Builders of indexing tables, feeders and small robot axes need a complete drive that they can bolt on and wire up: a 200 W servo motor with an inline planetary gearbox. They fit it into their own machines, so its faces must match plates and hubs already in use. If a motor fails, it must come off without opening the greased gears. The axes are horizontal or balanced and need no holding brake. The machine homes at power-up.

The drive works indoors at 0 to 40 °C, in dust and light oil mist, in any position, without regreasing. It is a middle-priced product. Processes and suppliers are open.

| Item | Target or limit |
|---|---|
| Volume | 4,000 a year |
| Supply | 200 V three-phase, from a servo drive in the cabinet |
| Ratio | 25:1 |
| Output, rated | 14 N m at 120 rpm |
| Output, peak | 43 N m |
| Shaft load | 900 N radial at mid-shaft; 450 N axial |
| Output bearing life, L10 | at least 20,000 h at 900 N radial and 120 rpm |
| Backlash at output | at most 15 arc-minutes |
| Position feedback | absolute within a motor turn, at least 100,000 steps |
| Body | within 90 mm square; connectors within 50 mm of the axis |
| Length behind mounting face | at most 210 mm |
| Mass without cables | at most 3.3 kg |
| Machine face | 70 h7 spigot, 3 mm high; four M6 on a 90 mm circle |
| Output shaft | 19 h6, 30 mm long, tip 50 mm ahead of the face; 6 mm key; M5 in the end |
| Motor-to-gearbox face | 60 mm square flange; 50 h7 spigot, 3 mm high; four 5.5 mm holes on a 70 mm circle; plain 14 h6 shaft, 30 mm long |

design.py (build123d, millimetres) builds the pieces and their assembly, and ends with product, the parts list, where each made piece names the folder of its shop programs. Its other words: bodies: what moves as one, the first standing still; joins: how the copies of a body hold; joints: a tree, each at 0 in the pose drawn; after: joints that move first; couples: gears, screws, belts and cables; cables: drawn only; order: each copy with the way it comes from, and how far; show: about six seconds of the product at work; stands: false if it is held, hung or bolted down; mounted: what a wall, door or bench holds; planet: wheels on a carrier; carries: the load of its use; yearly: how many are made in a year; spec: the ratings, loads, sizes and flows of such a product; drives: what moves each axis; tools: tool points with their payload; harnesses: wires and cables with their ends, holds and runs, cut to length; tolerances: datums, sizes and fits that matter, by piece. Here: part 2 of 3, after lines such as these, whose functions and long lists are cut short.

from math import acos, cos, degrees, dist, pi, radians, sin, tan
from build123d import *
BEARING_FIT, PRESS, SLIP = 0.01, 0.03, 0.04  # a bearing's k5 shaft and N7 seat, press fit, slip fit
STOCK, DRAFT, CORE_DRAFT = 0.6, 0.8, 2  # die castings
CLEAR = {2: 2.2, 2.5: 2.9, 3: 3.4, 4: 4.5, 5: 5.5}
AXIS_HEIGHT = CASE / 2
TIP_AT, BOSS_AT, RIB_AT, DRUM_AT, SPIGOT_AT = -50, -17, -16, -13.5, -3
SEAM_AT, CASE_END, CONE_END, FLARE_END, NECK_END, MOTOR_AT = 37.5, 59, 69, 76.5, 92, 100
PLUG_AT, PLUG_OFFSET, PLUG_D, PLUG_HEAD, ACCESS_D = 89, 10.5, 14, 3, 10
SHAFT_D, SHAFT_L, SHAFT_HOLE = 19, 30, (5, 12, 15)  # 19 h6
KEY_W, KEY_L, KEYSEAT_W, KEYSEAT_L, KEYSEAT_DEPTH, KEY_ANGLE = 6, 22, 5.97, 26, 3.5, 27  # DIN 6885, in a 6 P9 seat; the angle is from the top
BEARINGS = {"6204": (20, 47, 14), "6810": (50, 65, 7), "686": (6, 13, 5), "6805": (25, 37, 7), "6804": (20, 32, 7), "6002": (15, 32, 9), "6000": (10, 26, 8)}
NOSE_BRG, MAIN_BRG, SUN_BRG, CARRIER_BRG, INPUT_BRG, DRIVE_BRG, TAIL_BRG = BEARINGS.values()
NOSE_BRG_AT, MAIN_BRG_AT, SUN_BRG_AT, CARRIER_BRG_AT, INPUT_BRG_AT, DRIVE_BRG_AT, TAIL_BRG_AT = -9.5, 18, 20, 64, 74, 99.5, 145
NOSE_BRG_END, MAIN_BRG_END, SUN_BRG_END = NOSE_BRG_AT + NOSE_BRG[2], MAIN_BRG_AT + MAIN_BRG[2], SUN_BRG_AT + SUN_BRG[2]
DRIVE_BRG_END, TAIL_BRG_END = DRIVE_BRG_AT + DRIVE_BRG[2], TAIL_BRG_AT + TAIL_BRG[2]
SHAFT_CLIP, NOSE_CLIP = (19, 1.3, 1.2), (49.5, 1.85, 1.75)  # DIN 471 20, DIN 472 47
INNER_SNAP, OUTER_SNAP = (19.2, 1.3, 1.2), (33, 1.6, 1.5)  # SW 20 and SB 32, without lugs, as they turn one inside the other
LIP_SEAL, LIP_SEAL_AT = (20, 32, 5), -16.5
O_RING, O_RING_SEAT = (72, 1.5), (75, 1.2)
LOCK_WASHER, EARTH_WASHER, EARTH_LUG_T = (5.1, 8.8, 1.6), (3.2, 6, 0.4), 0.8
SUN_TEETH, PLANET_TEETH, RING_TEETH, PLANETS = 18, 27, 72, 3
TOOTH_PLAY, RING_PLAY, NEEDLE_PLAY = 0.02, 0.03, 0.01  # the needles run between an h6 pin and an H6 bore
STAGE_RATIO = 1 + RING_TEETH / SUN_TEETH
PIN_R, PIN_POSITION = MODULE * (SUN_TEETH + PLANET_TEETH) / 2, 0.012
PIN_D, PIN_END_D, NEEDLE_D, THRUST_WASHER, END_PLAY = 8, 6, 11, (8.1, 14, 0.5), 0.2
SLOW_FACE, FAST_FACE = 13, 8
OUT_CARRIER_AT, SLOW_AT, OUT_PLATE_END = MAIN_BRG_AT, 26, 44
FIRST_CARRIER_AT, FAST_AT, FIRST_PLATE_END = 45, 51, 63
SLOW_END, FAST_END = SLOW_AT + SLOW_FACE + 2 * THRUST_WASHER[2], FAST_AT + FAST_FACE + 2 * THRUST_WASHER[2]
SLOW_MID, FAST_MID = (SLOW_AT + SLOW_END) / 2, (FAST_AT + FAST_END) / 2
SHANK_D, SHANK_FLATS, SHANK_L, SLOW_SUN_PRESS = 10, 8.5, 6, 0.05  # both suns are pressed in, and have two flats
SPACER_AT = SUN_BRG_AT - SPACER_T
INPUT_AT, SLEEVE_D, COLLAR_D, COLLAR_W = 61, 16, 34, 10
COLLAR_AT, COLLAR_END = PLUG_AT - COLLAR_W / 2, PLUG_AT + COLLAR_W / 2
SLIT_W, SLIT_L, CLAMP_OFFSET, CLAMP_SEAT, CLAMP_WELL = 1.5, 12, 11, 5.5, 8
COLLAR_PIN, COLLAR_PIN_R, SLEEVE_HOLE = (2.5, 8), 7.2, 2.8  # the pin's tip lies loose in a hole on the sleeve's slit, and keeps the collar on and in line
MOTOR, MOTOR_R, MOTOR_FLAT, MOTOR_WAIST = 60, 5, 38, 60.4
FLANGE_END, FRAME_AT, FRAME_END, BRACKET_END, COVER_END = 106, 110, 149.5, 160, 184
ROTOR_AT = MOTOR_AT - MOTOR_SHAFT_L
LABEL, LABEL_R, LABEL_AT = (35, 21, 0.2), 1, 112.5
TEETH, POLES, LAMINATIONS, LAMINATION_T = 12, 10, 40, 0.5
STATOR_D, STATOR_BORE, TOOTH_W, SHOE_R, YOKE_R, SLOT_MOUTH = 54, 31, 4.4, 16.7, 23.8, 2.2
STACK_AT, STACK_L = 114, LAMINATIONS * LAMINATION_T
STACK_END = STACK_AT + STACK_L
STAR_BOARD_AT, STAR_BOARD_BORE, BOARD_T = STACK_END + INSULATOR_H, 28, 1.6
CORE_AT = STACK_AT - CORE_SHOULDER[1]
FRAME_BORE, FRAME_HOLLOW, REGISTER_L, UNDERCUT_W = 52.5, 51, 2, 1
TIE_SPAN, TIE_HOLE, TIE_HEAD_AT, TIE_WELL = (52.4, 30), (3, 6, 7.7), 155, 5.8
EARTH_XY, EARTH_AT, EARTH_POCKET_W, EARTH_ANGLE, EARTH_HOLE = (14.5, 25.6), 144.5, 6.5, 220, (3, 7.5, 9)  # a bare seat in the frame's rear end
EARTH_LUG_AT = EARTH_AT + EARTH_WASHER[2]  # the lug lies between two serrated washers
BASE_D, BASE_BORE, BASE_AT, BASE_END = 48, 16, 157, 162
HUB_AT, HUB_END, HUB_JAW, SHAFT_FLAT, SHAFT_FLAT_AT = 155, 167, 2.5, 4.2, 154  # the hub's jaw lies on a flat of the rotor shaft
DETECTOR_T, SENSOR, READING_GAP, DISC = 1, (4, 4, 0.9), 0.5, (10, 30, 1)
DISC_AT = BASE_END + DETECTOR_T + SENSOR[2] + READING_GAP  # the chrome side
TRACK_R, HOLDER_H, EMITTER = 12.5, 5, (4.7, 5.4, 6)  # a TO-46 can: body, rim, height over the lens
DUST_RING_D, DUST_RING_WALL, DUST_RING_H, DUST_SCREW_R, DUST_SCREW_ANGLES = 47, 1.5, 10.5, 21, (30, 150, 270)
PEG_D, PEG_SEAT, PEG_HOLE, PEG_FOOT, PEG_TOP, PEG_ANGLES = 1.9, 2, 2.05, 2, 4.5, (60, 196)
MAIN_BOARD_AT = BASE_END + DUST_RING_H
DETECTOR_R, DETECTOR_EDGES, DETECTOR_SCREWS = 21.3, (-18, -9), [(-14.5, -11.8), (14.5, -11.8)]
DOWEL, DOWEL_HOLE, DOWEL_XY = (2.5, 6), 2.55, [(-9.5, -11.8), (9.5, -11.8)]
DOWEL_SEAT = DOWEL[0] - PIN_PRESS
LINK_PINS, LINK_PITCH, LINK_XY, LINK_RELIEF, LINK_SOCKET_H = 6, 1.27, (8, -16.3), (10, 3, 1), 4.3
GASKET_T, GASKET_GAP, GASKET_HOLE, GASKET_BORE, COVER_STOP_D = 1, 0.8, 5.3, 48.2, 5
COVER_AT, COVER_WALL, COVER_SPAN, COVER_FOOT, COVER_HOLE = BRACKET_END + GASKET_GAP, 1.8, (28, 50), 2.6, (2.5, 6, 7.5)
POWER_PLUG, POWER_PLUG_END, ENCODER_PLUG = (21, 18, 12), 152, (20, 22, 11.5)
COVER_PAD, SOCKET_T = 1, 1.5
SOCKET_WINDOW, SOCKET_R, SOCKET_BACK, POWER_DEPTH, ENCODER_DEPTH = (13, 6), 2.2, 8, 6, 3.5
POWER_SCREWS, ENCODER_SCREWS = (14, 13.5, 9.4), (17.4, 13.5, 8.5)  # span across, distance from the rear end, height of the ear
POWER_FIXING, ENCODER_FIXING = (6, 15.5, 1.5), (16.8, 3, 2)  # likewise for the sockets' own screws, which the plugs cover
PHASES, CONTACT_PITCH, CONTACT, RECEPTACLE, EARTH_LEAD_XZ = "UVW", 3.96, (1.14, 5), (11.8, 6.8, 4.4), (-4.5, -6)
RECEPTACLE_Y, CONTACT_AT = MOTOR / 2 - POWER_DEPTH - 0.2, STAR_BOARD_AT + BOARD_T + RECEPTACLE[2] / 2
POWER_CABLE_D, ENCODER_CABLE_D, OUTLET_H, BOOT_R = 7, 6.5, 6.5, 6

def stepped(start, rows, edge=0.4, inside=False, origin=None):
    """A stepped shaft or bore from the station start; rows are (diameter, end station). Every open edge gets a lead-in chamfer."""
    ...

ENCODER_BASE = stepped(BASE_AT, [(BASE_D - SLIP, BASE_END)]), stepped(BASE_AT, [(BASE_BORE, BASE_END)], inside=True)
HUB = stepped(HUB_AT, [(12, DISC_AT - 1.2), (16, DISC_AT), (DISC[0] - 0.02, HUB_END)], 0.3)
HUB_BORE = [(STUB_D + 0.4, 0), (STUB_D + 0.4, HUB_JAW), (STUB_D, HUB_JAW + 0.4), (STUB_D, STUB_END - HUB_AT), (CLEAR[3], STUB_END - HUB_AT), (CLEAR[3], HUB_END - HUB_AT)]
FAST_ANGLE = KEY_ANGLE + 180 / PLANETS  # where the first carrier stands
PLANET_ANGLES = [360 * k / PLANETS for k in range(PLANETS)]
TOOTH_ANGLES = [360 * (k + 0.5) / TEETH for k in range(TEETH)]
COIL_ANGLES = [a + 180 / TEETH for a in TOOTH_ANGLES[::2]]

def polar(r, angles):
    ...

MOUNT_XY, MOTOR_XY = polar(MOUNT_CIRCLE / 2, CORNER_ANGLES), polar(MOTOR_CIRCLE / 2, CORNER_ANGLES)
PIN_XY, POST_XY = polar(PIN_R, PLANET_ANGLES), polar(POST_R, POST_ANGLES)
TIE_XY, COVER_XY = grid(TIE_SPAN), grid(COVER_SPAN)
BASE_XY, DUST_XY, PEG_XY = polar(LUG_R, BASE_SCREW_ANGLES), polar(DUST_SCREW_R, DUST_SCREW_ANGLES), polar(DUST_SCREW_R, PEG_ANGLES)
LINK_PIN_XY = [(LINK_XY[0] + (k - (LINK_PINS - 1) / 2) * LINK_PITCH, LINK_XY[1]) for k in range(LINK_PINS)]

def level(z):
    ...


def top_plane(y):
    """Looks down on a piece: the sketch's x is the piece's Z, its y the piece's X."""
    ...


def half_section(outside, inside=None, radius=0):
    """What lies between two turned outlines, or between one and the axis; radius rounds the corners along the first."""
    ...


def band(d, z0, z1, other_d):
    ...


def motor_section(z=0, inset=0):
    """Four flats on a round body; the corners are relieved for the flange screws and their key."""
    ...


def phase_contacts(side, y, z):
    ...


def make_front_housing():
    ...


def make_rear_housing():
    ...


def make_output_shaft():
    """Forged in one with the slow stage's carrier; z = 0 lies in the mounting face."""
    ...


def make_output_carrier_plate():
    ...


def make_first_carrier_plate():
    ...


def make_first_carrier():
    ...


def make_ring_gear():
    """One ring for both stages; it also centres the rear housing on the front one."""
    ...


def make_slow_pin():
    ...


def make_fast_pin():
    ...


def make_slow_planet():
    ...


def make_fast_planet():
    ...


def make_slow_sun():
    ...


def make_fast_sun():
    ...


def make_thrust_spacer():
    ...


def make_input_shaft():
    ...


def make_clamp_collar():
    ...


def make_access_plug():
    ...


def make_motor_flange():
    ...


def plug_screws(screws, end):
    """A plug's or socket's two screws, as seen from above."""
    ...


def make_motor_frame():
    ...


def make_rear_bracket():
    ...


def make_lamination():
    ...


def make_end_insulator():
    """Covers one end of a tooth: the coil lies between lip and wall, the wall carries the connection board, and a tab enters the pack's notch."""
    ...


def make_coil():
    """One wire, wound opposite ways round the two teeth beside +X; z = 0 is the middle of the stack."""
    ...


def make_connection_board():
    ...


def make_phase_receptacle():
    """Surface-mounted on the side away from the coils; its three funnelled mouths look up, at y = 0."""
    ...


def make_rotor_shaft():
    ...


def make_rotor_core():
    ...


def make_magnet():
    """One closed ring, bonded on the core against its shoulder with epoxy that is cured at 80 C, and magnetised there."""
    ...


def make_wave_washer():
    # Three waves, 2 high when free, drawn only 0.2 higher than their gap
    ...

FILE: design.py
def make_rating_label():
    with BuildPart() as p:
        with BuildSketch():
            RectangleRounded(*LABEL[:2], LABEL_R)
        extrude(amount=LABEL[2])
    return p.part


# ---- Encoder
def make_encoder_base():
    with BuildPart() as p:
        revolve(half_section(*ENCODER_BASE), Axis.Z)
        with Locations(level(BASE_END - BASE_AT)):
            with Locations(*BASE_XY):
                CounterSinkHole(CLEAR[3] / 2, 1.12 * 3, counter_sink_angle=90)
            with Locations(*DUST_XY, *DETECTOR_SCREWS):
                Hole(2 / 2)
            for places, d in ((DOWEL_XY, DOWEL_SEAT), (PEG_XY, PEG_SEAT)):
                with Locations(*places):
                    CounterSinkHole(d / 2, d / 2 + 0.3, counter_sink_angle=90)
        with BuildSketch(level(BASE_END - BASE_AT)):
            with Locations(LINK_XY):
                SlotOverall(*LINK_RELIEF[:2])
        extrude(amount=-LINK_RELIEF[2], mode=Mode.SUBTRACT)
    return p.part


def make_disc_hub():
    with BuildPart() as p:
        revolve(half_section(HUB, HUB_BORE), Axis.Z)
        with Locations((0, SHAFT_FLAT + SLIP)):
            Box(BASE_BORE, BASE_BORE, HUB_JAW, align=(Align.CENTER, Align.MAX, Align.MIN), mode=Mode.SUBTRACT)
    return p.part


def peg(length):
    with BuildPart() as p:
        revolve(half_section([(PEG_D, 0), (PEG_D - 0.016 * abs(length), 0.8 * length), (PEG_D - 0.7, length)]), Axis.Z)
    return p.part


def make_dust_ring():
    """Shuts the disc in, carries the main board (at z = 0) and holds the emitter over the code tracks.
    Two pegs place it on the base, and two more guide the main board before the link's pins meet their socket."""
    with BuildPart() as p:
        inner = DUST_RING_D - 2 * DUST_RING_WALL
        revolve(half_section([(DUST_RING_D - 0.3, -DUST_RING_H), (DUST_RING_D, 0)], [(inner + 0.3, -DUST_RING_H), (inner, 0)]), Axis.Z)
        with BuildSketch():
            with Locations(*DUST_XY):
                Circle(2.3)
            with Locations(*PEG_XY):
                Circle(1.7)
        extrude(amount=-DUST_RING_H, taper=0.7)
        for z, length in ((0, PEG_TOP), (-DUST_RING_H, -PEG_FOOT)):
            with Locations(*[(x, y, z) for x, y in PEG_XY]):
                add(peg(length))
        with BuildSketch():
            with Locations((0, -TRACK_R)):
                Circle(EMITTER[1] / 2 + 1.3)
        extrude(amount=-HOLDER_H, taper=1)
        with BuildSketch():
            with Locations((0, -TRACK_R)):
                Rectangle(5.4, inner / 2 + 0.5 - TRACK_R, align=(Align.CENTER, Align.MAX))
        extrude(amount=-2, taper=1)
        with BuildSketch():
            with Locations(*DUST_XY):
                Circle(1.22)
            with Locations((0, -TRACK_R)):
                Circle(EMITTER[0] / 2 + 0.1)
        extrude(amount=-DUST_RING_H, taper=0.6, mode=Mode.SUBTRACT)
        with BuildSketch():
            with Locations((0, -TRACK_R)):
                Circle(EMITTER[1] / 2 + 0.2)
        extrude(amount=-0.6, taper=2, mode=Mode.SUBTRACT)
    return p.part


def make_detector_board():
    with BuildPart() as p:
        with BuildSketch() as s:
            Circle(DETECTOR_R)
            with Locations((0, DETECTOR_EDGES[0])):
                Rectangle(BASE_D, DETECTOR_EDGES[1] - DETECTOR_EDGES[0], align=(Align.CENTER, Align.MIN), mode=Mode.INTERSECT)
            fillet(s.vertices(), 1)
            with Locations(*DETECTOR_SCREWS):
                Circle(CLEAR[2] / 2, mode=Mode.SUBTRACT)
            with Locations(*LINK_PIN_XY):
                Circle(0.325, mode=Mode.SUBTRACT)
            with Locations(*DOWEL_XY):
                Circle(DOWEL_HOLE / 2, mode=Mode.SUBTRACT)
        extrude(amount=DETECTOR_T)
    return p.part


def make_opto_sensor():
    with BuildPart() as p:
        Box(*SENSOR, align=(Align.CENTER, Align.CENTER, Align.MIN))
    return p.part


def make_main_board():
    with BuildPart() as p:
        with BuildSketch():
            Circle(BASE_D / 2 - 0.3)
            with Locations(*DUST_XY):
                Circle(CLEAR[2] / 2, mode=Mode.SUBTRACT)
            with Locations(*LINK_PIN_XY):
                Circle(0.325, mode=Mode.SUBTRACT)
            with Locations((-LINK_PITCH, -TRACK_R), (LINK_PITCH, -TRACK_R)):
                Circle(0.45, mode=Mode.SUBTRACT)
            with Locations(*PEG_XY):
                Circle(PEG_HOLE / 2, mode=Mode.SUBTRACT)
        extrude(amount=BOARD_T)
    return p.part


def link_pins(side, z=0):
    with BuildSketch(level(z)) as s:
        with GridLocations(LINK_PITCH, 0, LINK_PINS, 1):
            Rectangle(side, side)
    return s.sketch


def make_board_link():
    """A stacking pin header on the detector board, which the main board plugs onto."""
    with BuildPart() as p:
        extrude(link_pins(0.4), DUST_RING_H - 1.5)
        with Locations((0, 0, DETECTOR_T + 0.5), (0, 0, DUST_RING_H - LINK_SOCKET_H - 1)):
            Box(LINK_PINS * LINK_PITCH, 2, 1)
    return p.part


def make_link_socket():
    with BuildPart() as p:
        Box(LINK_PINS * LINK_PITCH, 2, LINK_SOCKET_H, align=(Align.CENTER, Align.CENTER, Align.MAX))
        extrude(link_pins(0.4), BOARD_T + 0.8)
        extrude(link_pins(0.4, -LINK_SOCKET_H), LINK_SOCKET_H - 0.8, mode=Mode.SUBTRACT)
    return p.part


def make_emitter():
    """A point-source infrared lamp behind a glass lens, which sends parallel light through the disc; it hangs under the main board."""
    body, rim, height = EMITTER
    with BuildPart() as p:
        revolve(half_section([(body, 1.2 - height), (body, -0.4), (rim, -0.4), (rim, 0)]), Axis.Z)
        with Locations((0, 0, 2.2 - height)):
            Sphere(2.2)
        with BuildSketch():
            with GridLocations(2 * LINK_PITCH, 0, 2, 1):
                Rectangle(0.5, 0.5)
        extrude(amount=BOARD_T + 0.8)
    return p.part


def make_cover_gasket():
    with BuildPart() as p:
        extrude(motor_section(), GASKET_T)
        Hole(GASKET_BORE / 2)
        with Locations(*COVER_XY):
            Hole(GASKET_HOLE / 2)
    return p.part


def cover_room():
    """The inside of the encoder cover, round its screw wells and the ribs for the plug's screws."""
    depth = COVER_END - COVER_AT - COVER_WALL
    with BuildPart() as p:
        extrude(motor_section(inset=COVER_WALL + 0.2), depth, taper=0.8)
        with BuildSketch(level(depth)):
            with Locations(*[(x * 1.2, y * 1.12) for x, y in COVER_XY]):
                RectangleRounded(13.8, 14.2, 4.1)
        extrude(amount=-depth, taper=0.6, mode=Mode.SUBTRACT)
        with BuildSketch(level(depth)):
            with Locations(*[(x * 1.25, MOTOR / 2) for _, x in plug_screws(ENCODER_SCREWS, 0)]):
                RectangleRounded(8.4, 9.8, 1)
        extrude(amount=-depth, taper=0.6, mode=Mode.SUBTRACT)
    return p.part


def cover_openings():
    """The socket's window and the blind pilot holes of its screws and the plug's, which a slide forms."""
    length = COVER_END - COVER_AT
    with BuildPart() as p:
        with BuildSketch(top_plane(MOTOR / 2 + COVER_PAD)):
            with Locations((length - SOCKET_BACK, 0)):
                RectangleRounded(SOCKET_WINDOW[1] + 0.1, SOCKET_WINDOW[0] + 0.1, SOCKET_R)
            with Locations(*plug_screws(ENCODER_SCREWS, length), *plug_screws(ENCODER_FIXING, length)):
                Circle(0.9)
        extrude(amount=-5.1, taper=0.6)
    return p.part


def cover_body():
    """The outside of the encoder cover, with the socket's pad and four screw wells."""
    length = COVER_END - COVER_AT
    with BuildPart() as p:
        extrude(motor_section(inset=0.2), length, taper=0.8)
        fillet(p.edges().group_by(Axis.Z)[-1], 0.7)
        with BuildSketch():
            Polygon((-11.8, MOTOR / 2 - 1.8), (11.8, MOTOR / 2 - 1.8), (11.2, MOTOR / 2 + COVER_PAD), (-11.2, MOTOR / 2 + COVER_PAD), align=None)
        extrude(amount=length)
        with BuildSketch():  # stops that bear on the bracket and set the gasket's squeeze
            with Locations(*COVER_XY):
                Circle(COVER_STOP_D / 2)
        extrude(amount=-GASKET_GAP, taper=CORE_DRAFT)
        with BuildPart(mode=Mode.PRIVATE) as well:
            revolve(half_section([(CLEAR[2.5] + 0.1, -GASKET_GAP), (CLEAR[2.5], 0), (CLEAR[2.5] + 0.1, COVER_FOOT), (4.9, COVER_FOOT), (5.3, length)]), Axis.Z)
        with Locations(*COVER_XY):
            add(well.part, mode=Mode.SUBTRACT)
    return p.part


def make_encoder_cover():
    with BuildPart() as p:
        add(cover_body())
        add(cover_room(), mode=Mode.SUBTRACT)
        add(cover_openings(), mode=Mode.SUBTRACT)
    return p.part


# ---- Connectors, bought
def socket(size, screws, fixing, depth):
    with BuildPart() as p:
        with BuildSketch(top_plane(0)):
            RectangleRounded(*size[:2], 1.5, align=(Align.MAX, Align.CENTER))
            with Locations(*plug_screws(screws, 0)):
                Circle(1.2, mode=Mode.SUBTRACT)
        extrude(amount=SOCKET_T)
        with BuildSketch(top_plane(-depth)):
            with Locations((-SOCKET_BACK, 0)):
                RectangleRounded(SOCKET_WINDOW[1] - 0.3, SOCKET_WINDOW[0] - 0.3, SOCKET_R)
        extrude(amount=depth + 6)
        for r, mode in ((2.1, Mode.ADD), (1.2, Mode.SUBTRACT)):
            with BuildSketch(top_plane(0)):
                with Locations(*plug_screws(fixing, 0)):
                    Circle(r)
            extrude(amount=fixing[2], mode=mode)
    return p.part


def boot_path(size, way):
    """The centre line of a plug's elbow boot: out of the front, then along way."""
    start, leg = Vector(0, OUTLET_H, 1 - size[0]), BOOT_R * tan(radians(Vector(way).get_angle(Vector(0, 0, -1))) / 2)
    corner = start - Vector(0, 0, leg + 1.1)
    return [start, corner, corner + Vector(way).normalized() * (leg + 0.5)]


POWER_BOOT, ENCODER_BOOT = boot_path(POWER_PLUG, (1, 0.3, 0.25)), boot_path(ENCODER_PLUG, (-1, 0.5, -0.05))


def plug(size, screws, fixing, boot, cable):
    length, width, height = size
    with BuildPart() as p:
        with BuildSketch():
            Polygon((-width / 2, SOCKET_T), (width / 2, SOCKET_T), (width / 2, height - 1.5), (width / 2 - 4, height), (4 - width / 2, height), (-width / 2, height - 1.5), align=None)
        extrude(amount=-length)
        fillet([e for e in p.edges() if e.center().Y > SOCKET_T + 1], 0.8)
        with Locations((0, height, 3.5 - length)):  # the seam of the cable clamp
            Box(width, 0.6, 0.8, mode=Mode.SUBTRACT)
        with BuildLine() as path:
            FilletPolyline(*boot, radius=BOOT_R)
        with BuildSketch(Plane(boot[0], z_dir=(0, 0, -1))):
            Circle(cable / 2 + 0.5)
        sweep(path=path.line)
        with BuildSketch(top_plane(screws[2])):
            with Locations(*[(z, x * (1 + 4 / screws[0])) for z, x in plug_screws(screws, 0)]):
                SlotCenterToCenter(4, 4.8, rotation=90)
        extrude(amount=height, mode=Mode.SUBTRACT)
        with BuildSketch(top_plane(0)):
            with Locations(*plug_screws(screws, 0)):
                Circle(1.2)
        extrude(amount=height, mode=Mode.SUBTRACT)
        with BuildSketch(top_plane(0)):
            with Locations((-SOCKET_BACK, 0)):
                RectangleRounded(SOCKET_WINDOW[1] - 0.2, SOCKET_WINDOW[0] - 0.2, SOCKET_R)
        extrude(amount=6.2, mode=Mode.SUBTRACT)
        with BuildSketch(top_plane(0)):
            with Locations(*plug_screws(fixing, 0)):
                Circle(2.2)
        extrude(amount=fixing[2] + 2.2, mode=Mode.SUBTRACT)
    return p.part


def make_power_socket():
    """Its body passes right through the frame's wall; the phases end in posts, the earth in a lead."""
    with BuildPart() as p:
        add(socket(POWER_PLUG, POWER_SCREWS, POWER_FIXING, POWER_DEPTH))
        extrude(phase_contacts(CONTACT[0], -POWER_DEPTH, CONTACT_AT - POWER_PLUG_END), -CONTACT[1])
        chamfer(p.edges().group_by(Axis.Y)[0], 0.3)
    return p.part


def make_encoder_socket():
    return socket(ENCODER_PLUG, ENCODER_SCREWS, ENCODER_FIXING, ENCODER_DEPTH)


def make_power_plug():
    return plug(POWER_PLUG, POWER_SCREWS, POWER_FIXING, POWER_BOOT, POWER_CABLE_D)


def make_encoder_plug():
    return plug(ENCODER_PLUG, ENCODER_SCREWS, ENCODER_FIXING, ENCODER_BOOT, ENCODER_CABLE_D)


# ---- Standard parts
def make_ring(bore, outside, width):
    with BuildPart() as p:
        revolve(band(bore, 0, width, outside), Axis.Z)
    return p.part


def raceway(bore, outside, width, play):
    """Where a bearing's two rings meet; the row of balls is drawn as a ridge in the inner ring's groove."""
    d = bore + 0.32 * (outside - bore) + play
    return [(d, 0), (d, width / 2 - 1), (d - 1, width / 2 - 1 + play), (d - 1, width / 2 + 1 - play), (d, width / 2 + 1), (d, width)]


def make_inner_ring(bore, outside, width):
    with BuildPart() as p:
        revolve(half_section(raceway(bore, outside, width, 0), stepped(0, [(bore, width)], 0.3, True)), Axis.Z)
    return p.part


def make_outer_ring(bore, outside, width):
    with BuildPart() as p:
        revolve(half_section(stepped(0, [(outside, width)], 0.3), raceway(bore, outside, width, 0.04)), Axis.Z)
    return p.part


def make_circlip(clip, width, gap, lug=0):
    """width and lug reach out from the groove's floor, or in if negative; gap is the open angle."""
    with BuildPart() as p:
        revolve(band(clip[0], 0, clip[2], clip[0] + 2 * width), Axis.Z, 360 - gap)  # a circlip's tapering band has its mean width
        if lug:
            with Locations(*polar((clip[0] + lug * 1.01) / 2, (0, -gap))):
                Cylinder(abs(lug) / 2, clip[2], align=(Align.CENTER, Align.CENTER, Align.MIN))
                Hole(abs(lug) / 4)
    return p.part


def make_lip_seal():
    bore, outside, width = LIP_SEAL
    with BuildPart() as p:
        revolve(half_section(stepped(0, [(outside + 0.1, width)], 0.3), [(bore + 0.6, 0), (bore - 0.2, 0.8), (bore - 0.2, width - 1), (bore + 1.5, width)]), Axis.Z)
        for d0, z0, z1, d1 in ((22.5, 0, 0.5, 25), (27.5, 0, 0.3, 29), (24, 2, width, 29)):
            revolve(band(d0, z0, z1, d1), Axis.Z, mode=Mode.SUBTRACT)
    return p.part


def make_o_ring():
    with BuildPart() as p:
        Torus(sum(O_RING) / 2, O_RING[1] / 2)
    return p.part


def make_pin(d, length):
    with BuildPart() as p:
        revolve(half_section(stepped(0, [(d, length)], d / 16)), Axis.Z)
    return p.part


def make_key():
    with BuildPart() as p:
        Box(KEY_W, KEY_W, KEY_L, align=(Align.CENTER, Align.MIN, Align.MIN))
        chamfer(p.edges().filter_by(Axis.Z), 0.3)
    return p.part


def make_screw(d, length, head="cap"):
    """ISO 4762 cap, ISO 10642 countersunk, or a pan head with a cross recess."""
    across, high, key = {"cap": (1.5 * d + (1 if d >= 3 else 0.75), d, {2.5: 2, 3: 2.5, 4: 3, 5: 4}.get(d)), "sunk": (2.24 * d, 0, 0.5 * d + 0.5), "pan": (1.9 * d, 0.8 * d, 0)}[head]
    top = [(d, -0.62 * d), (across, 0)] if head == "sunk" else [(d, 0), (across, 0), (across, high)]
    with BuildPart() as p:
        revolve(half_section([(0.76 * d, -length), (d, 0.12 * d - length), *top]), Axis.Z)
        if high:
            fillet(p.edges().sort_by(Axis.Z)[-1], (0.1 if key else 0.45) * d)
        with BuildSketch(level(high)):
            if key:
                RegularPolygon(key / 2, 6, major_radius=False)
            else:
                Rectangle(d, d / 4)
                Rectangle(d / 4, d)
        extrude(amount=-d / 2, mode=Mode.SUBTRACT)
    return p.part


# ---- The two coiled cables
# tie: the middle of the first tie; along: the way the cable runs there; inward: toward the coil's middle.
# strands: where each pass lies at that tie, in cable diameters (across, inward).
# turns: (how far it reaches ahead, its place across there, how far it reaches back, its place across there)
# depth, lean: how far the second tie lies from the first, and its angle to it.
TIE_W, TIE_T, TIE_HEAD, CABLE_TAIL = 4.8, 1.2, (8, 6.5), 30
POWER_COIL = dict(d=POWER_CABLE_D, tie=(153, 34, 94), along=(0.9, -0.26, 0.35), inward=(0.45, 0.5, -0.74), depth=84, lean=0,
                  strands=[(-2, 0), (-1.5, 0.87), (-1, 0), (0, 0), (1, 0), (2, 0)],
                  turns=[(60, -15, 44, -13), (38, -9, 50, -5), (56, -1, 52, 3), (56, 6, 46, 10), (50, 15, 42, 16)])
ENCODER_COIL = dict(d=ENCODER_CABLE_D, tie=(148, -57, 75), along=(-0.39, -0.27, -0.88), inward=(0.79, 0.39, -0.47), depth=76, lean=-18,
                    strands=[(-2, 1), (-2, 0), (-1, 0), (0, 0), (1, 0), (2, 0)],
                    turns=[(41, -14, 45, -22), (48, -6, 45, -10), (43, 1, 37, 1), (44, 8, 34, 9), (49, 18, 34, 16)])


def coil_plane(coil):
    """x runs across the bundle, y into the coil and z against the cable."""
    along = Vector(coil["along"])
    return Plane(coil["tie"], x_dir=along.cross(Vector(coil["inward"])), z_dir=-along)


def strands(coil):
    return [(a * (coil["d"] + 0.1), b * (coil["d"] + 0.1)) for a, b in coil["strands"]]


def far_strands(coil):
    """Where the turns lie side by side opposite the first tie."""
    count = len(coil["turns"])
    return [(x, coil["depth"] + y) for k in range(count) for x, y in polar((k - (count - 1) / 2) * (coil["d"] + 0.1), [coil["lean"]])]


def coil_turns(coil, steps=16):
    """The points of each turn, from the first tie round to it again."""
    plane, turns = coil_plane(coil), []
    for (ahead, x1, back, x3), start, end, (x2, depth) in zip(coil["turns"], strands(coil), strands(coil)[1:], far_strands(coil)):
        across, turn = (start[0], x1, x2, x3, end[0]), []
        for k in range(steps):
            t, (quarter, part) = 2 * pi * k / steps, divmod(4 * k, steps)
            x = across[quarter] + (across[quarter + 1] - across[quarter]) * (1 - cos(pi * part / steps)) / 2
            y0, reach = (start[1], ahead) if t < pi else (end[1], back)
            turn.append(list(plane.from_local_coords((x, y0 + (depth - y0) * (1 - cos(t)) / 2, -reach * sin(t)))))
        turns.append(turn)
    return turns


def make_cable_tie(d, places, head):
    """Drawn tight round the strands at those places; head is the strand that its head lies on."""
    with BuildSketch() as bundle:  # the gussets between the strands are filled
        with Locations(*places):
            Circle(d / 2 + 0.1)
    with BuildPart() as p:
        with BuildSketch():
            with Locations(*places):
                Rectangle(0.1, 0.1)
            make_hull(mode=Mode.REPLACE)
            offset(amount=d / 2 + TIE_T)
            with Locations((places[head][0] + 1.5, places[head][1] - d / 2 + 1)):
                RectangleRounded(*TIE_HEAD, 1, align=(Align.CENTER, Align.MAX))
            add(Face(bundle.face().outer_wire()), mode=Mode.SUBTRACT)
        extrude(amount=TIE_W / 2, both=True)
    return p.part


# ---- Places in the product
AXIS = Location(Plane((0, 0, AXIS_HEIGHT), x_dir=(0, 1, 0), z_dir=(1, 0, 0)))
FLIP, UPRIGHT = Rot(180, 0, 0), Rot(-90, 0, 0)


def at(station, xy=(0, 0), turn=0):
    return AXIS * Rot(0, 0, turn) * Pos(*xy, station)


def point(place, local=(0, 0, 0)):
    return list((place * Pos(*local)).position)


def planet_places(station, turn):
    return [at(station, (PIN_R, 0), turn + a) for a in PLANET_ANGLES]


def screw_places(place, screws):
    return [place * Pos(x, screws[2], z) * UPRIGHT for z, x in plug_screws(screws, 0)]


POWER_SEAT, ENCODER_SEAT = at(POWER_PLUG_END, (0, MOTOR / 2)), at(COVER_END, (0, MOTOR / 2 + COVER_PAD))
WASHER_PLACES = [place for station, turn in ((SLOW_AT, KEY_ANGLE), (SLOW_END - THRUST_WASHER[2], KEY_ANGLE), (FAST_AT, FAST_ANGLE), (FAST_END - THRUST_WASHER[2], FAST_ANGLE))
                 for place in planet_places(station, turn)]

if __name__ == "__main__":
    slow_planet, fast_planet, lamination, insulator, coil = make_slow_planet(), make_fast_planet(), make_lamination(), make_end_insulator(), make_coil()
    assembly = Compound(children=[
        at(0) * make_front_housing(),  # Front housing-1
        at(SEAM_AT) * make_rear_housing(),  # Rear housing-1
        at(SLOW_AT, turn=KEY_ANGLE) * make_ring_gear(),  # Ring gear-1
        at(SEAM_AT + O_RING_SEAT[1] / 2) * make_o_ring(),  # Case O-ring-1
        *[at(CASE_END, xy) * make_ring(*LOCK_WASHER) for xy in MOUNT_XY],  # Lock washer
        *[at(CASE_END + LOCK_WASHER[2], xy) * make_screw(5, 35) for xy in MOUNT_XY],  # Case screw
        at(0, turn=KEY_ANGLE) * make_output_shaft(),  # Output shaft-1
        at(TIP_AT, (0, SHAFT_D / 2 - KEYSEAT_DEPTH), KEY_ANGLE) * make_key(),  # Key-1
        at(LIP_SEAL_AT) * make_lip_seal(),  # Lip seal-1
        at(NOSE_BRG_AT) * make_inner_ring(*NOSE_BRG),  # Nose bearing inner-1
        at(NOSE_BRG_AT) * make_outer_ring(*NOSE_BRG),  # Nose bearing outer-1
        at(NOSE_BRG_AT - SHAFT_CLIP[2]) * make_circlip(SHAFT_CLIP, 2.2, 25, 4),  # Shaft circlip-1
        at(NOSE_BRG_END) * make_circlip(NOSE_CLIP, -3.8, 50, -6.4),  # Nose circlip-1
        at(MAIN_BRG_AT) * make_inner_ring(*MAIN_BRG),  # Main bearing inner-1
        at(MAIN_BRG_AT) * make_outer_ring(*MAIN_BRG),  # Main bearing outer-1
        *[place * make_slow_pin() for place in planet_places(SLOW_AT, KEY_ANGLE)],  # Slow pin
        *[place * make_ring(PIN_D + NEEDLE_PLAY, NEEDLE_D, SLOW_FACE - END_PLAY) for place in planet_places(SLOW_MID - (SLOW_FACE - END_PLAY) / 2, KEY_ANGLE)],  # Slow needle cage
        *[place * slow_planet for place in planet_places(SLOW_MID, KEY_ANGLE)],  # Slow planet

        *[place * make_ring(*THRUST_WASHER) for place in WASHER_PLACES],  # Thrust washer
        at(SLOW_END, turn=KEY_ANGLE) * make_output_carrier_plate(),  # Output carrier plate-1
        *[at(OUT_PLATE_END, xy, KEY_ANGLE) * make_screw(4, 10, "sunk") for xy in POST_XY],  # Output carrier screw
        at(SPACER_AT) * make_thrust_spacer(),  # Thrust spacer-1
        at(SUN_BRG_AT) * make_inner_ring(*SUN_BRG),  # Sun bearing inner-1
        at(SUN_BRG_AT) * make_outer_ring(*SUN_BRG),  # Sun bearing outer-1
        at(FIRST_CARRIER_AT, turn=FAST_ANGLE) * make_slow_sun(),  # Slow sun-1
        at(FIRST_CARRIER_AT, turn=FAST_ANGLE) * make_first_carrier(),  # First carrier-1
        *[place * make_fast_pin() for place in planet_places(FAST_AT, FAST_ANGLE)],  # Fast pin
        *[place * make_ring(PIN_D + NEEDLE_PLAY, NEEDLE_D, FAST_FACE - END_PLAY) for place in planet_places(FAST_MID - (FAST_FACE - END_PLAY) / 2, FAST_ANGLE)],  # Fast needle cage
        *[place * fast_planet for place in planet_places(FAST_MID, FAST_ANGLE)],  # Fast planet
        at(FAST_END, turn=FAST_ANGLE) * make_first_carrier_plate(),  # First carrier plate-1
        *[at(FIRST_PLATE_END, xy, FAST_ANGLE) * make_screw(3, 8, "sunk") for xy in POST_XY],  # First carrier screw
        at(CARRIER_BRG_AT) * make_inner_ring(*CARRIER_BRG),  # Carrier bearing inner-1
        at(CARRIER_BRG_AT) * make_outer_ring(*CARRIER_BRG),  # Carrier bearing outer-1
        at(INPUT_AT) * make_fast_sun(),  # Fast sun-1
        at(INPUT_AT) * make_input_shaft(),  # Input shaft-1
        at(INPUT_BRG_AT) * make_inner_ring(*INPUT_BRG),  # Input bearing inner-1
        at(INPUT_BRG_AT) * make_outer_ring(*INPUT_BRG),  # Input bearing outer-1
        at(INPUT_BRG_AT - INNER_SNAP[2]) * make_circlip(INNER_SNAP, 1.75, 15),  # Inner snap ring-1
        at(INPUT_BRG_AT - OUTER_SNAP[2]) * make_circlip(OUTER_SNAP, -2.3, 30),  # Outer snap ring-1
        at(COLLAR_AT) * make_clamp_collar(),  # Clamp collar-1
        at(PLUG_AT, (COLLAR_PIN_R, 0)) * Rot(0, 90, 0) * make_pin(*COLLAR_PIN),  # Collar pin-1
        at(PLUG_AT, (-CLAMP_OFFSET, CLAMP_SEAT)) * UPRIGHT * make_screw(4, 14),  # Clamp screw-1
        at(PLUG_AT, (-PLUG_OFFSET, MOTOR / 2)) * UPRIGHT * make_access_plug(),  # Access plug-1
        at(MOTOR_AT) * make_motor_flange(),  # Motor flange-1
        *[at(FLANGE_END, xy) * make_screw(5, 14) for xy in MOTOR_XY],  # Flange screw
        at(FRAME_AT) * make_motor_frame(),  # Motor frame-1
        at(FRAME_END) * make_rear_bracket(),  # Rear bracket-1
        *[at(TIE_HEAD_AT, xy) * make_screw(3, 50) for xy in TIE_XY],  # Tie bolt
        *[at(station, EARTH_XY) * make_ring(*EARTH_WASHER) for station in (EARTH_AT, EARTH_LUG_AT + EARTH_LUG_T)],  # Earth lock washer
        at(EARTH_LUG_AT + EARTH_LUG_T + EARTH_WASHER[2], EARTH_XY) * make_screw(3, 8, "pan"),  # Earth screw-1
        at(LABEL_AT + LABEL[0] / 2, (-MOTOR / 2, 0)) * Rot(0, -90, 0) * make_rating_label(),  # Rating label-1
        *[at(STACK_AT + k * LAMINATION_T, turn=a) * lamination for a in TOOTH_ANGLES for k in range(LAMINATIONS)],  # Stator lamination
        *[place * insulator for a in TOOTH_ANGLES for place in (at(STACK_AT, turn=a) * FLIP, at(STACK_END, turn=a))],  # End insulator
        *[at(STACK_AT + STACK_L / 2, turn=a) * coil for a in COIL_ANGLES],  # Stator coil
        at(STAR_BOARD_AT) * make_connection_board(),  # Connection board-1
        at(STAR_BOARD_AT + BOARD_T, (0, RECEPTACLE_Y)) * make_phase_receptacle(),  # Phase receptacle-1
        at(ROTOR_AT) * make_rotor_shaft(),  # Rotor shaft-1
        at(CORE_AT) * make_rotor_core(),  # Rotor core-1
        at(STACK_AT) * make_magnet(),  # Rotor magnet-1
        at(DRIVE_BRG_AT) * make_inner_ring(*DRIVE_BRG),  # Drive bearing inner-1
        at(DRIVE_BRG_AT) * make_outer_ring(*DRIVE_BRG),  # Drive bearing outer-1
        at(TAIL_BRG_AT) * make_inner_ring(*TAIL_BRG),  # Tail bearing inner-1
        at(TAIL_BRG_AT) * make_outer_ring(*TAIL_BRG),  # Tail bearing outer-1
        at(TAIL_BRG_END) * make_wave_washer(),  # Wave washer-1
        at(BASE_AT) * make_encoder_base(),  # Encoder base-1
        *[at(BASE_END, xy) * make_screw(3, 10, "sunk") for xy in BASE_XY],  # Base screw
        *[at(BASE_AT, xy) * make_pin(*DOWEL) for xy in DOWEL_XY],  # Detector dowel
        at(BASE_END) * make_detector_board(),  # Detector board-1
        at(BASE_END + DETECTOR_T, (0, -TRACK_R)) * make_opto_sensor(),  # Opto sensor-1
        *[at(BASE_END + DETECTOR_T, xy) * make_screw(2, 5, "pan") for xy in DETECTOR_SCREWS],  # Detector screw
        at(BASE_END, LINK_XY) * make_board_link(),  # Board link-1
        at(HUB_AT) * make_disc_hub(),  # Disc hub-1
        at(DISC_AT) * make_ring(*DISC),  # Code disc-1
        at(HUB_END) * make_screw(3, 8),  # Hub screw-1
        at(MAIN_BOARD_AT) * make_dust_ring(),  # Dust ring-1
        at(MAIN_BOARD_AT) * make_main_board(),  # Main board-1
        at(MAIN_BOARD_AT, LINK_XY) * make_link_socket(),  # Link socket-1
        at(MAIN_BOARD_AT, (0, -TRACK_R)) * make_emitter(),  # Emitter-1
        *[at(MAIN_BOARD_AT + BOARD_T, xy) * make_screw(2, 16, "pan") for xy in DUST_XY],  # Board screw
        at(BRACKET_END - (GASKET_T - GASKET_GAP) / 2) * make_cover_gasket(),  # Cover gasket-1
        at(COVER_AT) * make_encoder_cover(),  # Encoder cover-1
        *[at(COVER_AT + COVER_FOOT, xy) * make_screw(2.5, 8) for xy in COVER_XY],  # Cover screw
        POWER_SEAT * make_power_socket(),  # Power socket-1
        *[place * make_screw(2, 5, "pan") for place in screw_places(POWER_SEAT, POWER_FIXING)],  # Power socket screw
        POWER_SEAT * make_power_plug(),  # Power plug-1
        *[place * make_screw(2, 14, "pan") for place in screw_places(POWER_SEAT, POWER_SCREWS)],  # Power plug screw
        ENCODER_SEAT * make_encoder_socket(),  # Encoder socket-1
        *[place * make_screw(2.2, 6.5, "pan") for place in screw_places(ENCODER_SEAT, ENCODER_FIXING)],  # Encoder socket screw
        ENCODER_SEAT * make_encoder_plug(),  # Encoder plug-1
        *[place * make_screw(2.2, 13, "pan") for place in screw_places(ENCODER_SEAT, ENCODER_SCREWS)],  # Encoder plug screw
        Location(coil_plane(POWER_COIL)) * make_cable_tie(POWER_CABLE_D, strands(POWER_COIL), 5),  # Upper cable tie-1
        Location(coil_plane(POWER_COIL)) * make_cable_tie(POWER_CABLE_D, far_strands(POWER_COIL), 0),  # Lower cable tie-1
        Location(coil_plane(ENCODER_COIL)) * make_cable_tie(ENCODER_CABLE_D, strands(ENCODER_COIL), 4),  # Front cable tie-1
        Location(coil_plane(ENCODER_COIL)) * make_cable_tie(ENCODER_CABLE_D, far_strands(ENCODER_COIL), 2),  # Back cable tie-1
    ])


# ---- The product
def copies(name, last, first=1):
    return [f"{name}-{k}" for k in range(first, last + 1)]


def made(name, material, finish):
    return {name: {"folder": name.lower().replace(" ", "_"), "material": material, "finish": finish}}


def bought(what, material, finish, grams, **more):
    return {"bought": what, "material": material, "finish": finish, "grams": grams, **more}


def rings(bearing):
    return [f"{bearing} bearing inner-1", f"{bearing} bearing outer-1"]


def put(what, way=None, travel=40, **more):
    return {"put": [what] if isinstance(what, str) else what, **({"from": way, "travel": travel} if way else {}), **more}


def fit(d, z, size):
    return {"at": [d / 2, 0, z], "size": size}


def pin_holes(z):
    return [{"at": [x, y, z], "size": "H7", "position": PIN_POSITION} for x, y in PIN_XY]


def planet_steps(stage, first_washer):
    return [put(copies(f"{stage} pin", PLANETS), REAR), put(copies("Thrust washer", first_washer + 2, first_washer), REAR), put(copies(f"{stage} needle cage", PLANETS), REAR),
            put(copies(f"{stage} planet", PLANETS), REAR), put(copies("Thrust washer", first_washer + 5, first_washer + 3), REAR)]


def tooth_pack(k):
    """The copies of the k-th tooth, from front to rear."""
    return [f"End insulator-{2 * k - 1}", *copies("Stator lamination", k * LAMINATIONS, (k - 1) * LAMINATIONS + 1), f"End insulator-{2 * k}"]


def tooth_pair_steps(k):
    teeth = (2 * k - 1, 2 * k)
    return [*({"group": f"tooth {t}", "steps": [put(tooth_pack(t)[0]), *(put(copy, REAR, 5) for copy in tooth_pack(t)[1:])]} for t in teeth),
            {"group": f"tooth pair {k}", "steps": [put(f"@tooth {teeth[0]}"), put(f"@tooth {teeth[1]}", REAR), put(f"Stator coil-{k}", in_place="wound")]}]


def boot_end(place, boot):
    corner, end = (Vector(point(place, tuple(p))) for p in boot[1:])
    return {"at": list(end), "out": list((end - corner).normalized())}


def cut_end(coil):
    plane, (x, y) = coil_plane(coil), strands(coil)[-1]
    return {"at": list(plane.from_local_coords((x, y + 4, 0.4 - CABLE_TAIL))), "out": list((plane.z_dir - plane.y_dir * 0.27).normalized())}


def coiled(coil, boot, lead_in, *ties):
    """The holds and the run of a coiled cable, which its two ties grip at every pass; lead_in is the length of its bow from the boot to the first tie."""
    plane, turns = coil_plane(coil), coil_turns(coil)
    points, half = sum(turns, []) + [list(plane.from_local_coords(strands(coil)[-1]))], len(turns[0]) // 2
    holds = {f"t{k}": {"by": ties[k % 2], "at": p, "along": list(plane.z_dir * (1 if k % 2 else -1))} for k, p in enumerate(points[::half])}
    start, tie = Vector(boot["at"]), Vector(points[0])
    slant = ((tie - start).normalized() * 0.4 - plane.z_dir).normalized()
    holds["t0"]["along"] = list(slant)
    bow = Edge.make_bezier(start, start + Vector(boot["out"]) * lead_in / 3, tie - slant * lead_in / 3, tie)
    run = ["motor", lead_in, *(list(bow @ (k / 5)) for k in range(1, 5)), "t0"]
    for k in range(1, len(holds)):
        arc = points[(k - 1) * half:k * half + 1]
        run += [round(1.007 * sum(map(dist, arc, arc[1:]))), *arc[1:-1], f"t{k}"]
    return {"holds": holds, "runs": [run + [CABLE_TAIL, "drive"]]}


FRONT, REAR, ABOVE, BELOW = [-1, 0, 0], [1, 0, 0], [0, 0, 1], [0, 0, -1]
POWER_OUTLET, ENCODER_OUTLET = boot_end(POWER_SEAT, POWER_BOOT), boot_end(ENCODER_SEAT, ENCODER_BOOT)
POWER_CORES = [("U", "red", 1.9), ("V", "white", 1.9), ("W", "blue", 1.9), ("PE", "green-yellow", 0)]
ENCODER_CORES = [("+5V", "red", 0.1), ("GND", "black", 0.1), ("PS", "blue", 0.03), ("PSN", "white", 0.03)]
CAST, GEAR_STEEL, ALLOY_STEEL, BEARING_STEEL, C45 = "aluminium A380", "case-hardening steel 16MnCr5", "alloy steel 42CrMo4", "bearing steel 100Cr6", "steel C45"
# Each bearing: its name, the shaft and the housing that it is pressed to; None where that ring slides
BEARING_SEATS = [("Nose", "Output shaft", "Front housing"), ("Main", "Output shaft", None), ("Sun", None, "Output shaft"),
                 ("Carrier", "First carrier plate", None), ("Input", "Input shaft", "Rear housing"), ("Drive", "Rotor shaft", "Motor flange"), ("Tail", "Rotor shaft", None)]
COILS = range(1, len(COIL_ANGLES) + 1)
STAGES = [("Slow", "output", SLOW_MID, KEY_ANGLE), ("Fast", "first carrier", FAST_MID, FAST_ANGLE)]
PLANET_BODIES = [(stage, f"{stage.lower()} planet {k}", k, carrier, point(place)) for stage, carrier, mid, turn in STAGES for k, place in enumerate(planet_places(mid, turn), 1)]

product = {
    "name": "Servo gearmotor, 200 W, with 25:1 planetary reducer",
    "yearly": 4000,
    "pieces": {
        **made("Front housing", CAST, "aluminium"),
        **made("Rear housing", CAST, "aluminium"),
        **made("Ring gear", ALLOY_STEEL, "steel"),
        **made("Output shaft", ALLOY_STEEL, "steel"),
        **made("Output carrier plate", C45, "steel"),
        **made("First carrier", C45, "steel"),
        **made("First carrier plate", C45, "steel"),
        **made("Slow planet", GEAR_STEEL, "steel"),
        **made("Fast planet", GEAR_STEEL, "steel"),
        **made("Slow pin", BEARING_STEEL, "steel"),
        **made("Fast pin", BEARING_STEEL, "steel"),
        **made("Slow sun", GEAR_STEEL, "steel"),
        **made("Fast sun", GEAR_STEEL, "steel"),
        **made("Thrust spacer", "phosphor bronze", "bronze"),
        **made("Input shaft", C45, "steel"),
        **made("Clamp collar", C45, "blackened steel"),
        **made("Access plug", "rubber NBR", "black rubber"),
        **made("Motor flange", CAST, "black paint"),
        **made("Motor frame", "aluminium 6063-T6", "black paint"),
        **made("Rear bracket", CAST, "black paint"),
        **made("Rating label", "PET", "#d8d8d4 plastic"),
        **made("Stator lamination", "electrical steel M400-50A", "steel"),
        **made("End insulator", "PBT-GF30 V0", "#e8e0c8 plastic"),
        **made("Connection board", "FR4", "green plastic"),
        **made("Rotor shaft", C45, "steel"),
        **made("Rotor core", "free-cutting steel 11SMnPb30", "steel"),
        **made("Encoder base", "aluminium 6061-T6", "aluminium"),
        **made("Disc hub", "aluminium 6061-T6", "aluminium"),
        **made("Dust ring", "PBT-GF30", "dark grey plastic"),
        **made("Detector board", "FR4", "green plastic"),
        **made("Main board", "FR4", "green plastic"),
        **made("Cover gasket", "rubber NBR", "black rubber"),
        **made("Encoder cover", "PBT-GF30 V0", "black plastic"),
        **{f"{name} bearing {ring}": {"bought": f"BEARING {number}"} for (name, _, _), number in zip(BEARING_SEATS, BEARINGS) if name != "Main" for ring in ("inner", "outer")},
        **{f"Main bearing {ring}": bought("deep-groove ball bearing 6810, 50x65x7", BEARING_STEEL, "steel", grams) for ring, grams in (("inner", 20), ("outer", 32))},
        "Key": bought("parallel key DIN 6885 B 6x6x22", C45, "steel", 6),
        "Lip seal": bought("radial shaft seal TC 20x32x5", "rubber NBR", "black rubber", 5),
        "Shaft circlip": bought("retaining clip DIN 471 20x1.2", "spring steel", "blackened steel", 1.3, flexible=True),
        "Nose circlip": bought("retaining clip DIN 472 47x1.75", "spring steel", "blackened steel", 6.1, flexible=True),
        "Inner snap ring": bought("retaining clip without lugs, SW 20x1.2", "spring steel", "blackened steel", 1, flexible=True),
        "Outer snap ring": bought("retaining clip without lugs, SB 32x1.5", "spring steel", "blackened steel", 2.4, flexible=True),
        "Slow needle cage": bought("needle roller bearing K 8x11x13", BEARING_STEEL, "steel", 3),
        "Fast needle cage": bought("needle roller bearing K 8x11x8", BEARING_STEEL, "steel", 2),
        "Thrust washer": bought("hardened washer DIN 988 8x14x0.5", "spring steel", "steel", 0.4),
        "Lock washer": bought("lock washer DIN 7980 M5", "spring steel", "zinc steel", 0.5),
        "Earth lock washer": bought("serrated lock washer DIN 6798 A M3", "spring steel", "zinc steel", 0.06),
        "Wave washer": bought("wave washer for a 26 mm bearing seat, 40 N", "spring steel", "blackened steel", 0.4, flexible=True),
        "Stator coil": bought("enamelled copper wire 0.45 class F, 2 x 66 turns, in aramid slot liners", "copper", "copper", 12),
        "Phase receptacle": bought("surface-mount board receptacle, 3 contacts for 1.14 square posts, 3.96 pitch, side entry, 250 V 7 A", "PPS-GF40", "#e8e0c8 plastic", 0.8),
        "Rotor magnet": bought(f"NdFeB N42SH radially oriented ring magnet 30x25x20, {POLES} poles", "NdFeB", "nickel", 32),
        "Code disc": bought("chrome-on-glass encoder disc 30x10x1, 512-line sine track and 9 Gray-code tracks", "glass", "clear", 1.6),
        "Opto sensor": bought("absolute optical encoder chip with interpolator, 17 bits, SPI, 3.3 V 20 mA, in a 4x4 window package", "glass", "clear", 0.05),
        "Emitter": bought("collimated point-source infrared LED for encoders, TO-46 with lens, 850 nm, 20 mA", "glass", "nickel", 0.3),
        "Board link": bought("stacking pin header 1x6, 1.27 pitch", "brass C260", "brass", 0.2),
        "Link socket": bought("receptacle 1x6, 1.27 pitch, 1 A", "PBT-GF30 V0", "black plastic", 0.15),
        "Power socket": bought("servo motor power socket, 4 contacts, keyed, with gasket, 3 posts and a crimped earth lead, 250 V 7 A", "PBT-GF30 V0", "black plastic", 2),
        "Power plug": bought("servo motor power plug, 4 contacts, keyed, with elbow boot, 250 V 7 A", "PBT-GF30 V0", "black plastic", 6),
        "Encoder socket": bought("encoder socket, 6 contacts, keyed, with gasket, 30 V 1 A", "PBT-GF30 V0", "black plastic", 2),
        "Encoder plug": bought("encoder plug, 6 contacts, keyed, with elbow boot, 30 V 1 A", "PBT-GF30 V0", "black plastic", 7),
        **{f"{place} cable tie": bought("nylon cable tie 4.8 x 200", "PA6", "#dfe3e6 plastic", 1, flexible=True) for place in ("Upper", "Lower", "Front", "Back")},
        "Collar pin": {"bought": "ISO2338 2.5x8"},
        "Detector dowel": {"bought": "ISO2338 2.5x6"},
        "Case O-ring": {"bought": "ORING 72x1.5"},
        # Carrier, clamp, flange, tie, base and hub screws go in with thread locker, and the gears get 25 g of grease; neither is drawn
        "Case screw": {"bought": "ISO4762 M5x35", "finish": "zinc steel"},
        "Flange screw": {"bought": "ISO4762 M5x14", "finish": "blackened steel"},
        "Clamp screw": {"bought": "ISO4762 M4x14"},
        "Output carrier screw": {"bought": "ISO10642 M4x10"},
        "First carrier screw": {"bought": "ISO10642 M3x8"},
        "Tie bolt": {"bought": "ISO4762 M3x50"},
        "Earth screw": {"bought": "ISO7045 M3x8"},
        "Base screw": {"bought": "ISO10642 M3x10"},
        "Hub screw": {"bought": "ISO4762 M3x8"},
        "Detector screw": {"bought": "ISO7045 M2x5"},
        "Board screw": {"bought": "ISO7045 M2x16"},
        "Cover screw": {"bought": "ISO4762 M2.5x8", "finish": "blackened steel"},
        "Power socket screw": {"bought": "ISO7045 M2x5"},
        "Encoder socket screw": {"bought": "TAPPING 2.2x6.5"},
        "Power plug screw": {"bought": "ISO7045 M2x14", "finish": "blackened steel"},
        "Encoder plug screw": {"bought": "TAPPING 2.2x13", "finish": "blackened steel"},
    },
    "bodies": {
        "frame": ["Front housing-1"],
        "output": ["Output shaft-1", "Key-1", "Nose bearing inner-1", "Main bearing inner-1", "Shaft circlip-1", *copies("Slow pin", PLANETS), *copies("Thrust washer", 6),
                   "Output carrier plate-1", *copies("Output carrier screw", PLANETS), "Thrust spacer-1", "Sun bearing outer-1"],
        "first carrier": ["First carrier-1", "Slow sun-1", "Sun bearing inner-1", *copies("Fast pin", PLANETS), *copies("Thrust washer", 12, 7),
                          "First carrier plate-1", *copies("First carrier screw", PLANETS), "Carrier bearing inner-1"],
        "rotor": ["Rotor shaft-1", "Rotor core-1", "Rotor magnet-1", "Drive bearing inner-1", "Tail bearing inner-1", "Disc hub-1", "Code disc-1", "Hub screw-1",
                  "Input shaft-1", "Fast sun-1", "Input bearing inner-1", "Inner snap ring-1", "Clamp collar-1", "Collar pin-1", "Clamp screw-1"],
        **{body: [f"{stage} planet-{k}", f"{stage} needle cage-{k}"] for stage, body, k, _, _ in PLANET_BODIES},
    },
    "joins": [
        *[[f"{name} bearing inner-1", f"{shaft}-1", "press"] for name, shaft, _ in BEARING_SEATS if shaft],
        *[[f"{name} bearing outer-1", f"{housing}-1", "press"] for name, _, housing in BEARING_SEATS if housing],
        ["Ring gear-1", "Front housing-1", "press"], ["Lip seal-1", "Front housing-1", "press"], ["Key-1", "Output shaft-1", "press"],
        ["Slow sun-1", "First carrier-1", "press"], ["Fast sun-1", "Input shaft-1", "press"], ["Access plug-1", "Rear housing-1", "press"],
        *[[pin, f"{side}-1", "press"] for pin in copies("Slow pin", PLANETS) for side in ("Output shaft", "Output carrier plate")],
        *[[pin, f"{side}-1", "press"] for pin in copies("Fast pin", PLANETS) for side in ("First carrier", "First carrier plate")],
        ["Clamp collar-1", "Input shaft-1", "clamp"], ["Input shaft-1", "Rotor shaft-1", "clamp"], ["Rotor core-1", "Rotor shaft-1", "press"],
        ["Collar pin-1", "Clamp collar-1", "press"], ["Rotor magnet-1", "Rotor core-1", "glue"],
        ["Stator lamination-1", "Motor frame-1", "press"],
        *[[a, b, "glue"] for k in range(1, TEETH + 1) for a, b in zip(tooth_pack(k), tooth_pack(k)[1:])],
        *[[f"Stator coil-{k}", tooth_pack(t)[-1], "glue"] for k in COILS for t in (2 * k - 1, 2 * k)],
        *[[f"Stator coil-{k}", "Connection board-1", "solder"] for k in COILS],
        *[[dowel, "Encoder base-1", "press"] for dowel in copies("Detector dowel", 2)],
        ["Phase receptacle-1", "Connection board-1", "solder"], ["Opto sensor-1", "Detector board-1", "solder"],
        ["Code disc-1", "Disc hub-1", "glue"], ["Rating label-1", "Motor frame-1", "glue"],
        ["Emitter-1", "Main board-1", "solder"], ["Link socket-1", "Main board-1", "solder"], ["Board link-1", "Detector board-1", "solder"],
    ],
    # Each carrier shares its three pins with its plate; the motor's two registers are transition fits, which the tie bolts draw home
    "tolerances": {
        "Output shaft": {"features": pin_holes(OUT_CARRIER_AT + 2)},
        "Output carrier plate": {"features": pin_holes(2)},
        "First carrier": {"features": [*pin_holes(2), fit(SHANK_D, 2, "H7")]},
        "First carrier plate": {"features": pin_holes(2)},
        "Front housing": {"features": [fit(MAIN_BRG[1], MAIN_BRG_AT + 2, "H6")]},
        "Motor flange": {"features": [fit(STATOR_D, FRAME_AT - MOTOR_AT + REGISTER_L / 2, "js7")]},
        "Motor frame": {"features": [fit(STATOR_D, STACK_AT - FRAME_AT, "JS7"), fit(FRAME_BORE, FRAME_END - FRAME_AT - REGISTER_L, "JS7")]},
        "Rear bracket": {"features": [fit(FRAME_BORE, -REGISTER_L / 2, "js7")]},
    },
    "joints": [
        {"name": "output", "type": "hinge", "on": "frame", "moves": "output", "at": point(at(NOSE_BRG_END)), "axis": REAR},
        {"name": "first carrier", "type": "hinge", "on": "frame", "moves": "first carrier", "at": point(at(CARRIER_BRG_AT)), "axis": REAR},
        {"name": "rotor", "type": "hinge", "on": "frame", "moves": "rotor", "at": point(at(DRIVE_BRG_END)), "axis": REAR},
        *[{"name": body, "type": "hinge", "on": carrier, "moves": body, "at": centre, "axis": REAR} for _, body, _, carrier, centre in PLANET_BODIES],
    ],
    "couples": [
        *[{"follows": body, "drive": carrier, "ratio": -RING_TEETH / PLANET_TEETH, "between": [f"{stage} planet-{k}", "Ring gear-1"], "planet": True}
          for stage, body, k, carrier, _ in PLANET_BODIES],
        {"follows": "first carrier", "drive": "output", "ratio": STAGE_RATIO, "between": ["Slow sun-1", "Slow planet-1"], "planet": True},
        {"follows": "rotor", "drive": "first carrier", "ratio": STAGE_RATIO, "between": ["Fast sun-1", "Fast planet-1"], "planet": True},
    ],
    "drives": [{"joint": "output", "by": ["Stator coil-1", "Rotor magnet-1"], "rated": 14, "peak": 43, "speed": 720, "brake": False}],
    # The payload is the shaft's rated radial load of 900 N, hung on the axis
    "tools": [{"on": "Output shaft-1", "at": point(at(TIP_AT + SHAFT_L / 2)), "payload_kg": 90}],
    # Supplies, all from the drive in its cabinet, which also has the overload trip, safe torque-off and the stop circuit:
    #   U, V, W: 200 V, 1.9 A rated, 5.8 A peak; power cable > power socket > its posts > phase receptacle > connection board > six double coils in star
    #   PE: power cable > power socket > earth lead > earth screw in the frame
    #   +5V: 5 V, 0.1 A; encoder cable > encoder socket > encoder leads > main board; position returns on PS and /PS (RS-485)
    #   +3V3: regulator on the main board, 50 mA; controller, line driver, emitter and, through the board link, the opto sensor, which answers by SPI
    "harnesses": [
        {"name": "Earth lead", "after": "Earth screw-1",
         "ends": {"socket": {"on": "Power socket-1", "by": "lead", "at": point(POWER_SEAT, (EARTH_LEAD_XZ[0], -POWER_DEPTH, EARTH_LEAD_XZ[1])), "out": BELOW},
                  "earth": {"on": "Earth screw-1", "by": "ring M3", "at": point(at(EARTH_LUG_AT, EARTH_XY)), "out": [0, *polar(1, [EARTH_ANGLE])[0]], "row": REAR}},
         "runs": [["socket", 17, "earth"]],
         "wires": [["PE", "socket.1", "earth.1", "AWG20 green-yellow PTFE 600 V", 0]]},
        {"name": "Encoder leads", "after": "Cover gasket-1",
         "ends": {"board": {"board": "Main board-1", "ref": "J1"},
                  "socket": {"on": "Encoder socket-1", "by": "solder", "at": point(ENCODER_SEAT, (0, -ENCODER_DEPTH, -SOCKET_BACK)), "out": BELOW, "row": [0, 1, 0], "pitch": 2}},
         "runs": [{"via": ["board", 70, *(point(at(179, xy)) for xy in ((-8, -6), (0, -12), (7, -4), (3, 10))), "socket"], "cover": "twisted"}],
         "wires": [[net, f"board.{k}", f"socket.{k}", f"AWG30 {colour} PTFE", amps] for k, (net, colour, amps) in enumerate(ENCODER_CORES, 1)]},
        {"name": "Power cable",
         "ends": {"motor": {"on": "Power socket-1", "drawn": "Power plug-1", "by": "push-pull 4", "keyed": "by its shroud and screw spacing", **POWER_OUTLET},
                  "drive": {"by": "open", **cut_end(POWER_COIL)}},
         **coiled(POWER_COIL, POWER_OUTLET, 38, "Upper cable tie-1", "Lower cable tie-1"),
         "cables": [{"kind": "4x0.5 flexible cable 600 V", "d": POWER_CABLE_D, "from": "motor", "to": "drive",
                     "cores": [[net, str(k), str(k), colour, amps] for k, (net, colour, amps) in enumerate(POWER_CORES, 1)]}]},
        {"name": "Encoder cable",
         "ends": {"motor": {"on": "Encoder socket-1", "drawn": "Encoder plug-1", "by": "push-pull 6", **ENCODER_OUTLET},
                  "drive": {"by": "open", **cut_end(ENCODER_COIL)}},
         **coiled(ENCODER_COIL, ENCODER_OUTLET, 45, "Front cable tie-1", "Back cable tie-1"),
         "cables": [{"kind": "4x0.25 screened twisted-pair flexible cable", "d": ENCODER_CABLE_D, "from": "motor", "to": "drive",
                     "cores": [[net, str(k), str(k), colour, amps] for k, (net, colour, amps) in enumerate(ENCODER_CORES, 1)]}]},
    ],
    "order": [
        {"group": "output carrier", "steps": [
            put("Output shaft-1"), put("Thrust spacer-1", REAR), put(rings("Sun"), REAR), *planet_steps("Slow", 1),
            put("Output carrier plate-1", REAR), put(copies("Output carrier screw", PLANETS), REAR), put(rings("Main"), FRONT, 90)]},
        {"group": "first stage", "steps": [
            put("First carrier-1"), put("Slow sun-1", FRONT), *planet_steps("Fast", 7),
            put("First carrier plate-1", REAR), put(copies("First carrier screw", PLANETS), REAR), put(rings("Carrier"), REAR)]},
        # The clamp screw is only started here; once the motor is on, the output shaft turns it under the access hole, where it is drawn to 4.2 N m
        {"group": "input", "steps": [put("Input shaft-1"), put("Fast sun-1", FRONT), put("Clamp collar-1", REAR), put("Collar pin-1", [0, 1, 0]), put("Clamp screw-1", ABOVE)]},
        {"group": "rear case", "steps": [
            put("Rear housing-1"), put(rings("Input"), FRONT, 60), put("Outer snap ring-1", FRONT, 60), put("@input", REAR, 60),
            put("Inner snap ring-1", FRONT, 60), put("Case O-ring-1", FRONT)]},
        # The die stacks each tooth's sheets into a pack. Two packs are wound back to back on a spindle and then set side by side; here they are wound as they end up
        *[group for k in COILS for group in tooth_pair_steps(k)],
        {"group": "star board", "steps": [put("Connection board-1"), put("Phase receptacle-1", REAR)]},
        {"group": "stator", "steps": [put("@tooth pair 1"), *[put(f"@tooth pair {k}", REAR) for k in COILS[1:]], put("@star board", REAR, 10)]},
        # Each bearing is pressed by the ring that is tight. Where a shaft follows, a sleeve through the housing's open end backs the inner ring
        {"group": "drive end", "steps": [put("Motor flange-1"), put(rings("Drive"), REAR)]},
